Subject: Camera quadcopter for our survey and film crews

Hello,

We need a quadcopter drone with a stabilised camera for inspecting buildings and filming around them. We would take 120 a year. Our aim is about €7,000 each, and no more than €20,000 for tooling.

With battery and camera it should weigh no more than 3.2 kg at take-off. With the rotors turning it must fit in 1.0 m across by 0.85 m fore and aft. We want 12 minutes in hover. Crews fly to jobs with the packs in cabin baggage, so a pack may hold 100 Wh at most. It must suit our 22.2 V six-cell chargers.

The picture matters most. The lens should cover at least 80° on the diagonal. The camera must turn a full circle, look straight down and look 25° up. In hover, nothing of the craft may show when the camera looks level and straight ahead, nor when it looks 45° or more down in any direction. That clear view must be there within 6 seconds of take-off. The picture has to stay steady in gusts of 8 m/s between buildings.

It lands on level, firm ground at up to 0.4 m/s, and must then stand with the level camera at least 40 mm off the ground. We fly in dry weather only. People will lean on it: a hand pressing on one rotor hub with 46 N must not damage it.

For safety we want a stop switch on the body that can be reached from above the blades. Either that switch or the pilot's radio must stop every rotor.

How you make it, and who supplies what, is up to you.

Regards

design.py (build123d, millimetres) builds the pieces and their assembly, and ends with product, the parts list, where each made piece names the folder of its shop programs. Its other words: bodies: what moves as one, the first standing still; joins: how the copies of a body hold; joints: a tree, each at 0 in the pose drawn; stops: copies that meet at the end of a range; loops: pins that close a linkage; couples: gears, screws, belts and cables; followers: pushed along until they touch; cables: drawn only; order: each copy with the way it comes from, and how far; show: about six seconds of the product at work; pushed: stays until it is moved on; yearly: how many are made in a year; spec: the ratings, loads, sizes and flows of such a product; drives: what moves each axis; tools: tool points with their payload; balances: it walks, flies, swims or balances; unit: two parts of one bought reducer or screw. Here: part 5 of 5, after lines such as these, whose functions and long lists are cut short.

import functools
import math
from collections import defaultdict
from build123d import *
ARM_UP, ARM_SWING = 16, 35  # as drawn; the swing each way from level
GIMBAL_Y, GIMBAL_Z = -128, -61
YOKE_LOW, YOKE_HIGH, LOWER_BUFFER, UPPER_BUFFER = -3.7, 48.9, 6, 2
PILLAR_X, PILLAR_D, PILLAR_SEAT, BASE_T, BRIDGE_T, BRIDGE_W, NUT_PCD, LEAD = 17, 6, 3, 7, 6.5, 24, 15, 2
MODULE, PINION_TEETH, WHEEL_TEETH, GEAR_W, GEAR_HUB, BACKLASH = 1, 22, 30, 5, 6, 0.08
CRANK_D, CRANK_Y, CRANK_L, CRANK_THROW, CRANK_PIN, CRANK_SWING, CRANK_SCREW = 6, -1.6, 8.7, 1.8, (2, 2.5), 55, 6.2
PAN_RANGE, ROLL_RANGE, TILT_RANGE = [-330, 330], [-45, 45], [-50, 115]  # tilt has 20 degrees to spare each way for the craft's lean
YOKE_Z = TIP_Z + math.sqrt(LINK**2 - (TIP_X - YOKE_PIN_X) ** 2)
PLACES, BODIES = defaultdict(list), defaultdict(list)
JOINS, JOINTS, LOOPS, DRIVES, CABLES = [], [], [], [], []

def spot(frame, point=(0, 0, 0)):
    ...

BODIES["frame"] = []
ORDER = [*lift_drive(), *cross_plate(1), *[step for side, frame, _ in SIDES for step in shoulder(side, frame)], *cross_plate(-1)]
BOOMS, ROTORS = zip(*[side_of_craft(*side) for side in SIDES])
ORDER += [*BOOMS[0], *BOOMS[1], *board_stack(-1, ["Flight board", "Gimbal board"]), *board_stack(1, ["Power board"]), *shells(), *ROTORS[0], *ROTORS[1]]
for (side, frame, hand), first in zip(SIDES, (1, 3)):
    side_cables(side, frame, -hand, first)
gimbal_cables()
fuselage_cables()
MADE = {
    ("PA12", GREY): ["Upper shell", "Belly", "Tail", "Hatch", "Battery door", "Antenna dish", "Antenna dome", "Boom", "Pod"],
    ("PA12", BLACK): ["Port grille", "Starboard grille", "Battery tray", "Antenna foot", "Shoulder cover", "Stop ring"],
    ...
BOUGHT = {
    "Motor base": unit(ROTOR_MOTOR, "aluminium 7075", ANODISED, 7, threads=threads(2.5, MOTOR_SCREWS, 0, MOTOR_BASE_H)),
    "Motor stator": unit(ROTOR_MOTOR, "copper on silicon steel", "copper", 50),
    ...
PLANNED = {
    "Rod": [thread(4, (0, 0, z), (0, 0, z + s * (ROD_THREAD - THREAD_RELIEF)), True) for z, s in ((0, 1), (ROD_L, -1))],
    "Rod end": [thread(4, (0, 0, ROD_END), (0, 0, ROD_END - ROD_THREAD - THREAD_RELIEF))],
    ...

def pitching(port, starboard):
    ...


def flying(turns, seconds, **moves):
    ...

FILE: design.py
product = {
    "name": "Camera quadcopter with lifting arms",
    "yearly": 120,
    "pieces": {**{name: {"folder": name.lower().replace(" ", "_"), "material": material, "finish": finish, **({"threads": PLANNED[name]} if name in PLANNED else {})}
                  for (material, finish), names in MADE.items() for name in names}, **BOUGHT},
    "bodies": dict(BODIES),
    "joins": JOINS,
    "joints": JOINTS,
    "loops": LOOPS,
    # Hall switches end the lift's travel just before these buffers
    "stops": [{"joint": "lift", "at": YOKE_LOW - YOKE_Z, "between": ["Yoke-1", "Lower buffer-1"]}, {"joint": "lift", "at": YOKE_HIGH - YOKE_Z, "between": ["Yoke bush-1", "Upper buffer-1"]},
              *[{"joint": joint, "at": end, "between": between} for joint, span, between in (("roll", ROLL_RANGE, ["Roll fork-1", "Stop pin-2"]), ("tilt", TILT_RANGE, ["Camera housing-1", "Tilt stop pin-1"]))
                for end in span]],
    "couples": [{"follows": "lead screw", "drive": "lift", "ratio": -360 / LEAD, "between": ["Lead screw-1", "Lead nut-1"], "unit": True},
                {"follows": "pinion", "drive": "lead screw", "ratio": -WHEEL_TEETH / PINION_TEETH, "between": ["Pinion-1", "Gear wheel-1"]}],
    "followers": [{"joint": "stop ring", "between": ["Stop ring-1", "Stop pin-1"], "pushed": True}],
    "drives": DRIVES,
    "tools": [{"on": "Camera housing-1", "at": spot(Pos(0, GIMBAL_Y, GIMBAL_Z)), "payload_kg": 0}],  # the camera as drawn is the payload
    "balances": True,
    "cables": CABLES,
    "order": ORDER,
    "show": [flying(3, 1.6, lift=YOKE_HIGH - YOKE_Z, **pitching(-CRANK_SWING, -CRANK_SWING)), flying(7, 2, lift=YOKE_LOW - YOKE_Z, **pitching(CRANK_SWING, CRANK_SWING)),
             flying(9, 1, pan=70, tilt=35, **pitching(40, -40)), flying(12, 1.4, pan=-70, tilt=85, roll=25, **pitching(-40, 40)), flying(14, 1, lift=0, pan=0, tilt=0, roll=0, **pitching(0, 0))],
    "spec": {"grams": 3200, "volts": 22.2, "watts": 460, "run_hours": 0.2,
             "work": [{"drive": "lift", "by": "motor", "out": "port shoulder", "travel": 2 * ARM_SWING, "newtons": 3300, "rated": 290}],
             "loads": [{"on": "Rotor hub-1", "newtons": 17.5, "way": [0, 0, 1]}, {"on": "Rotor hub-2", "newtons": 46, "way": [0, 0, -1]}]},
}
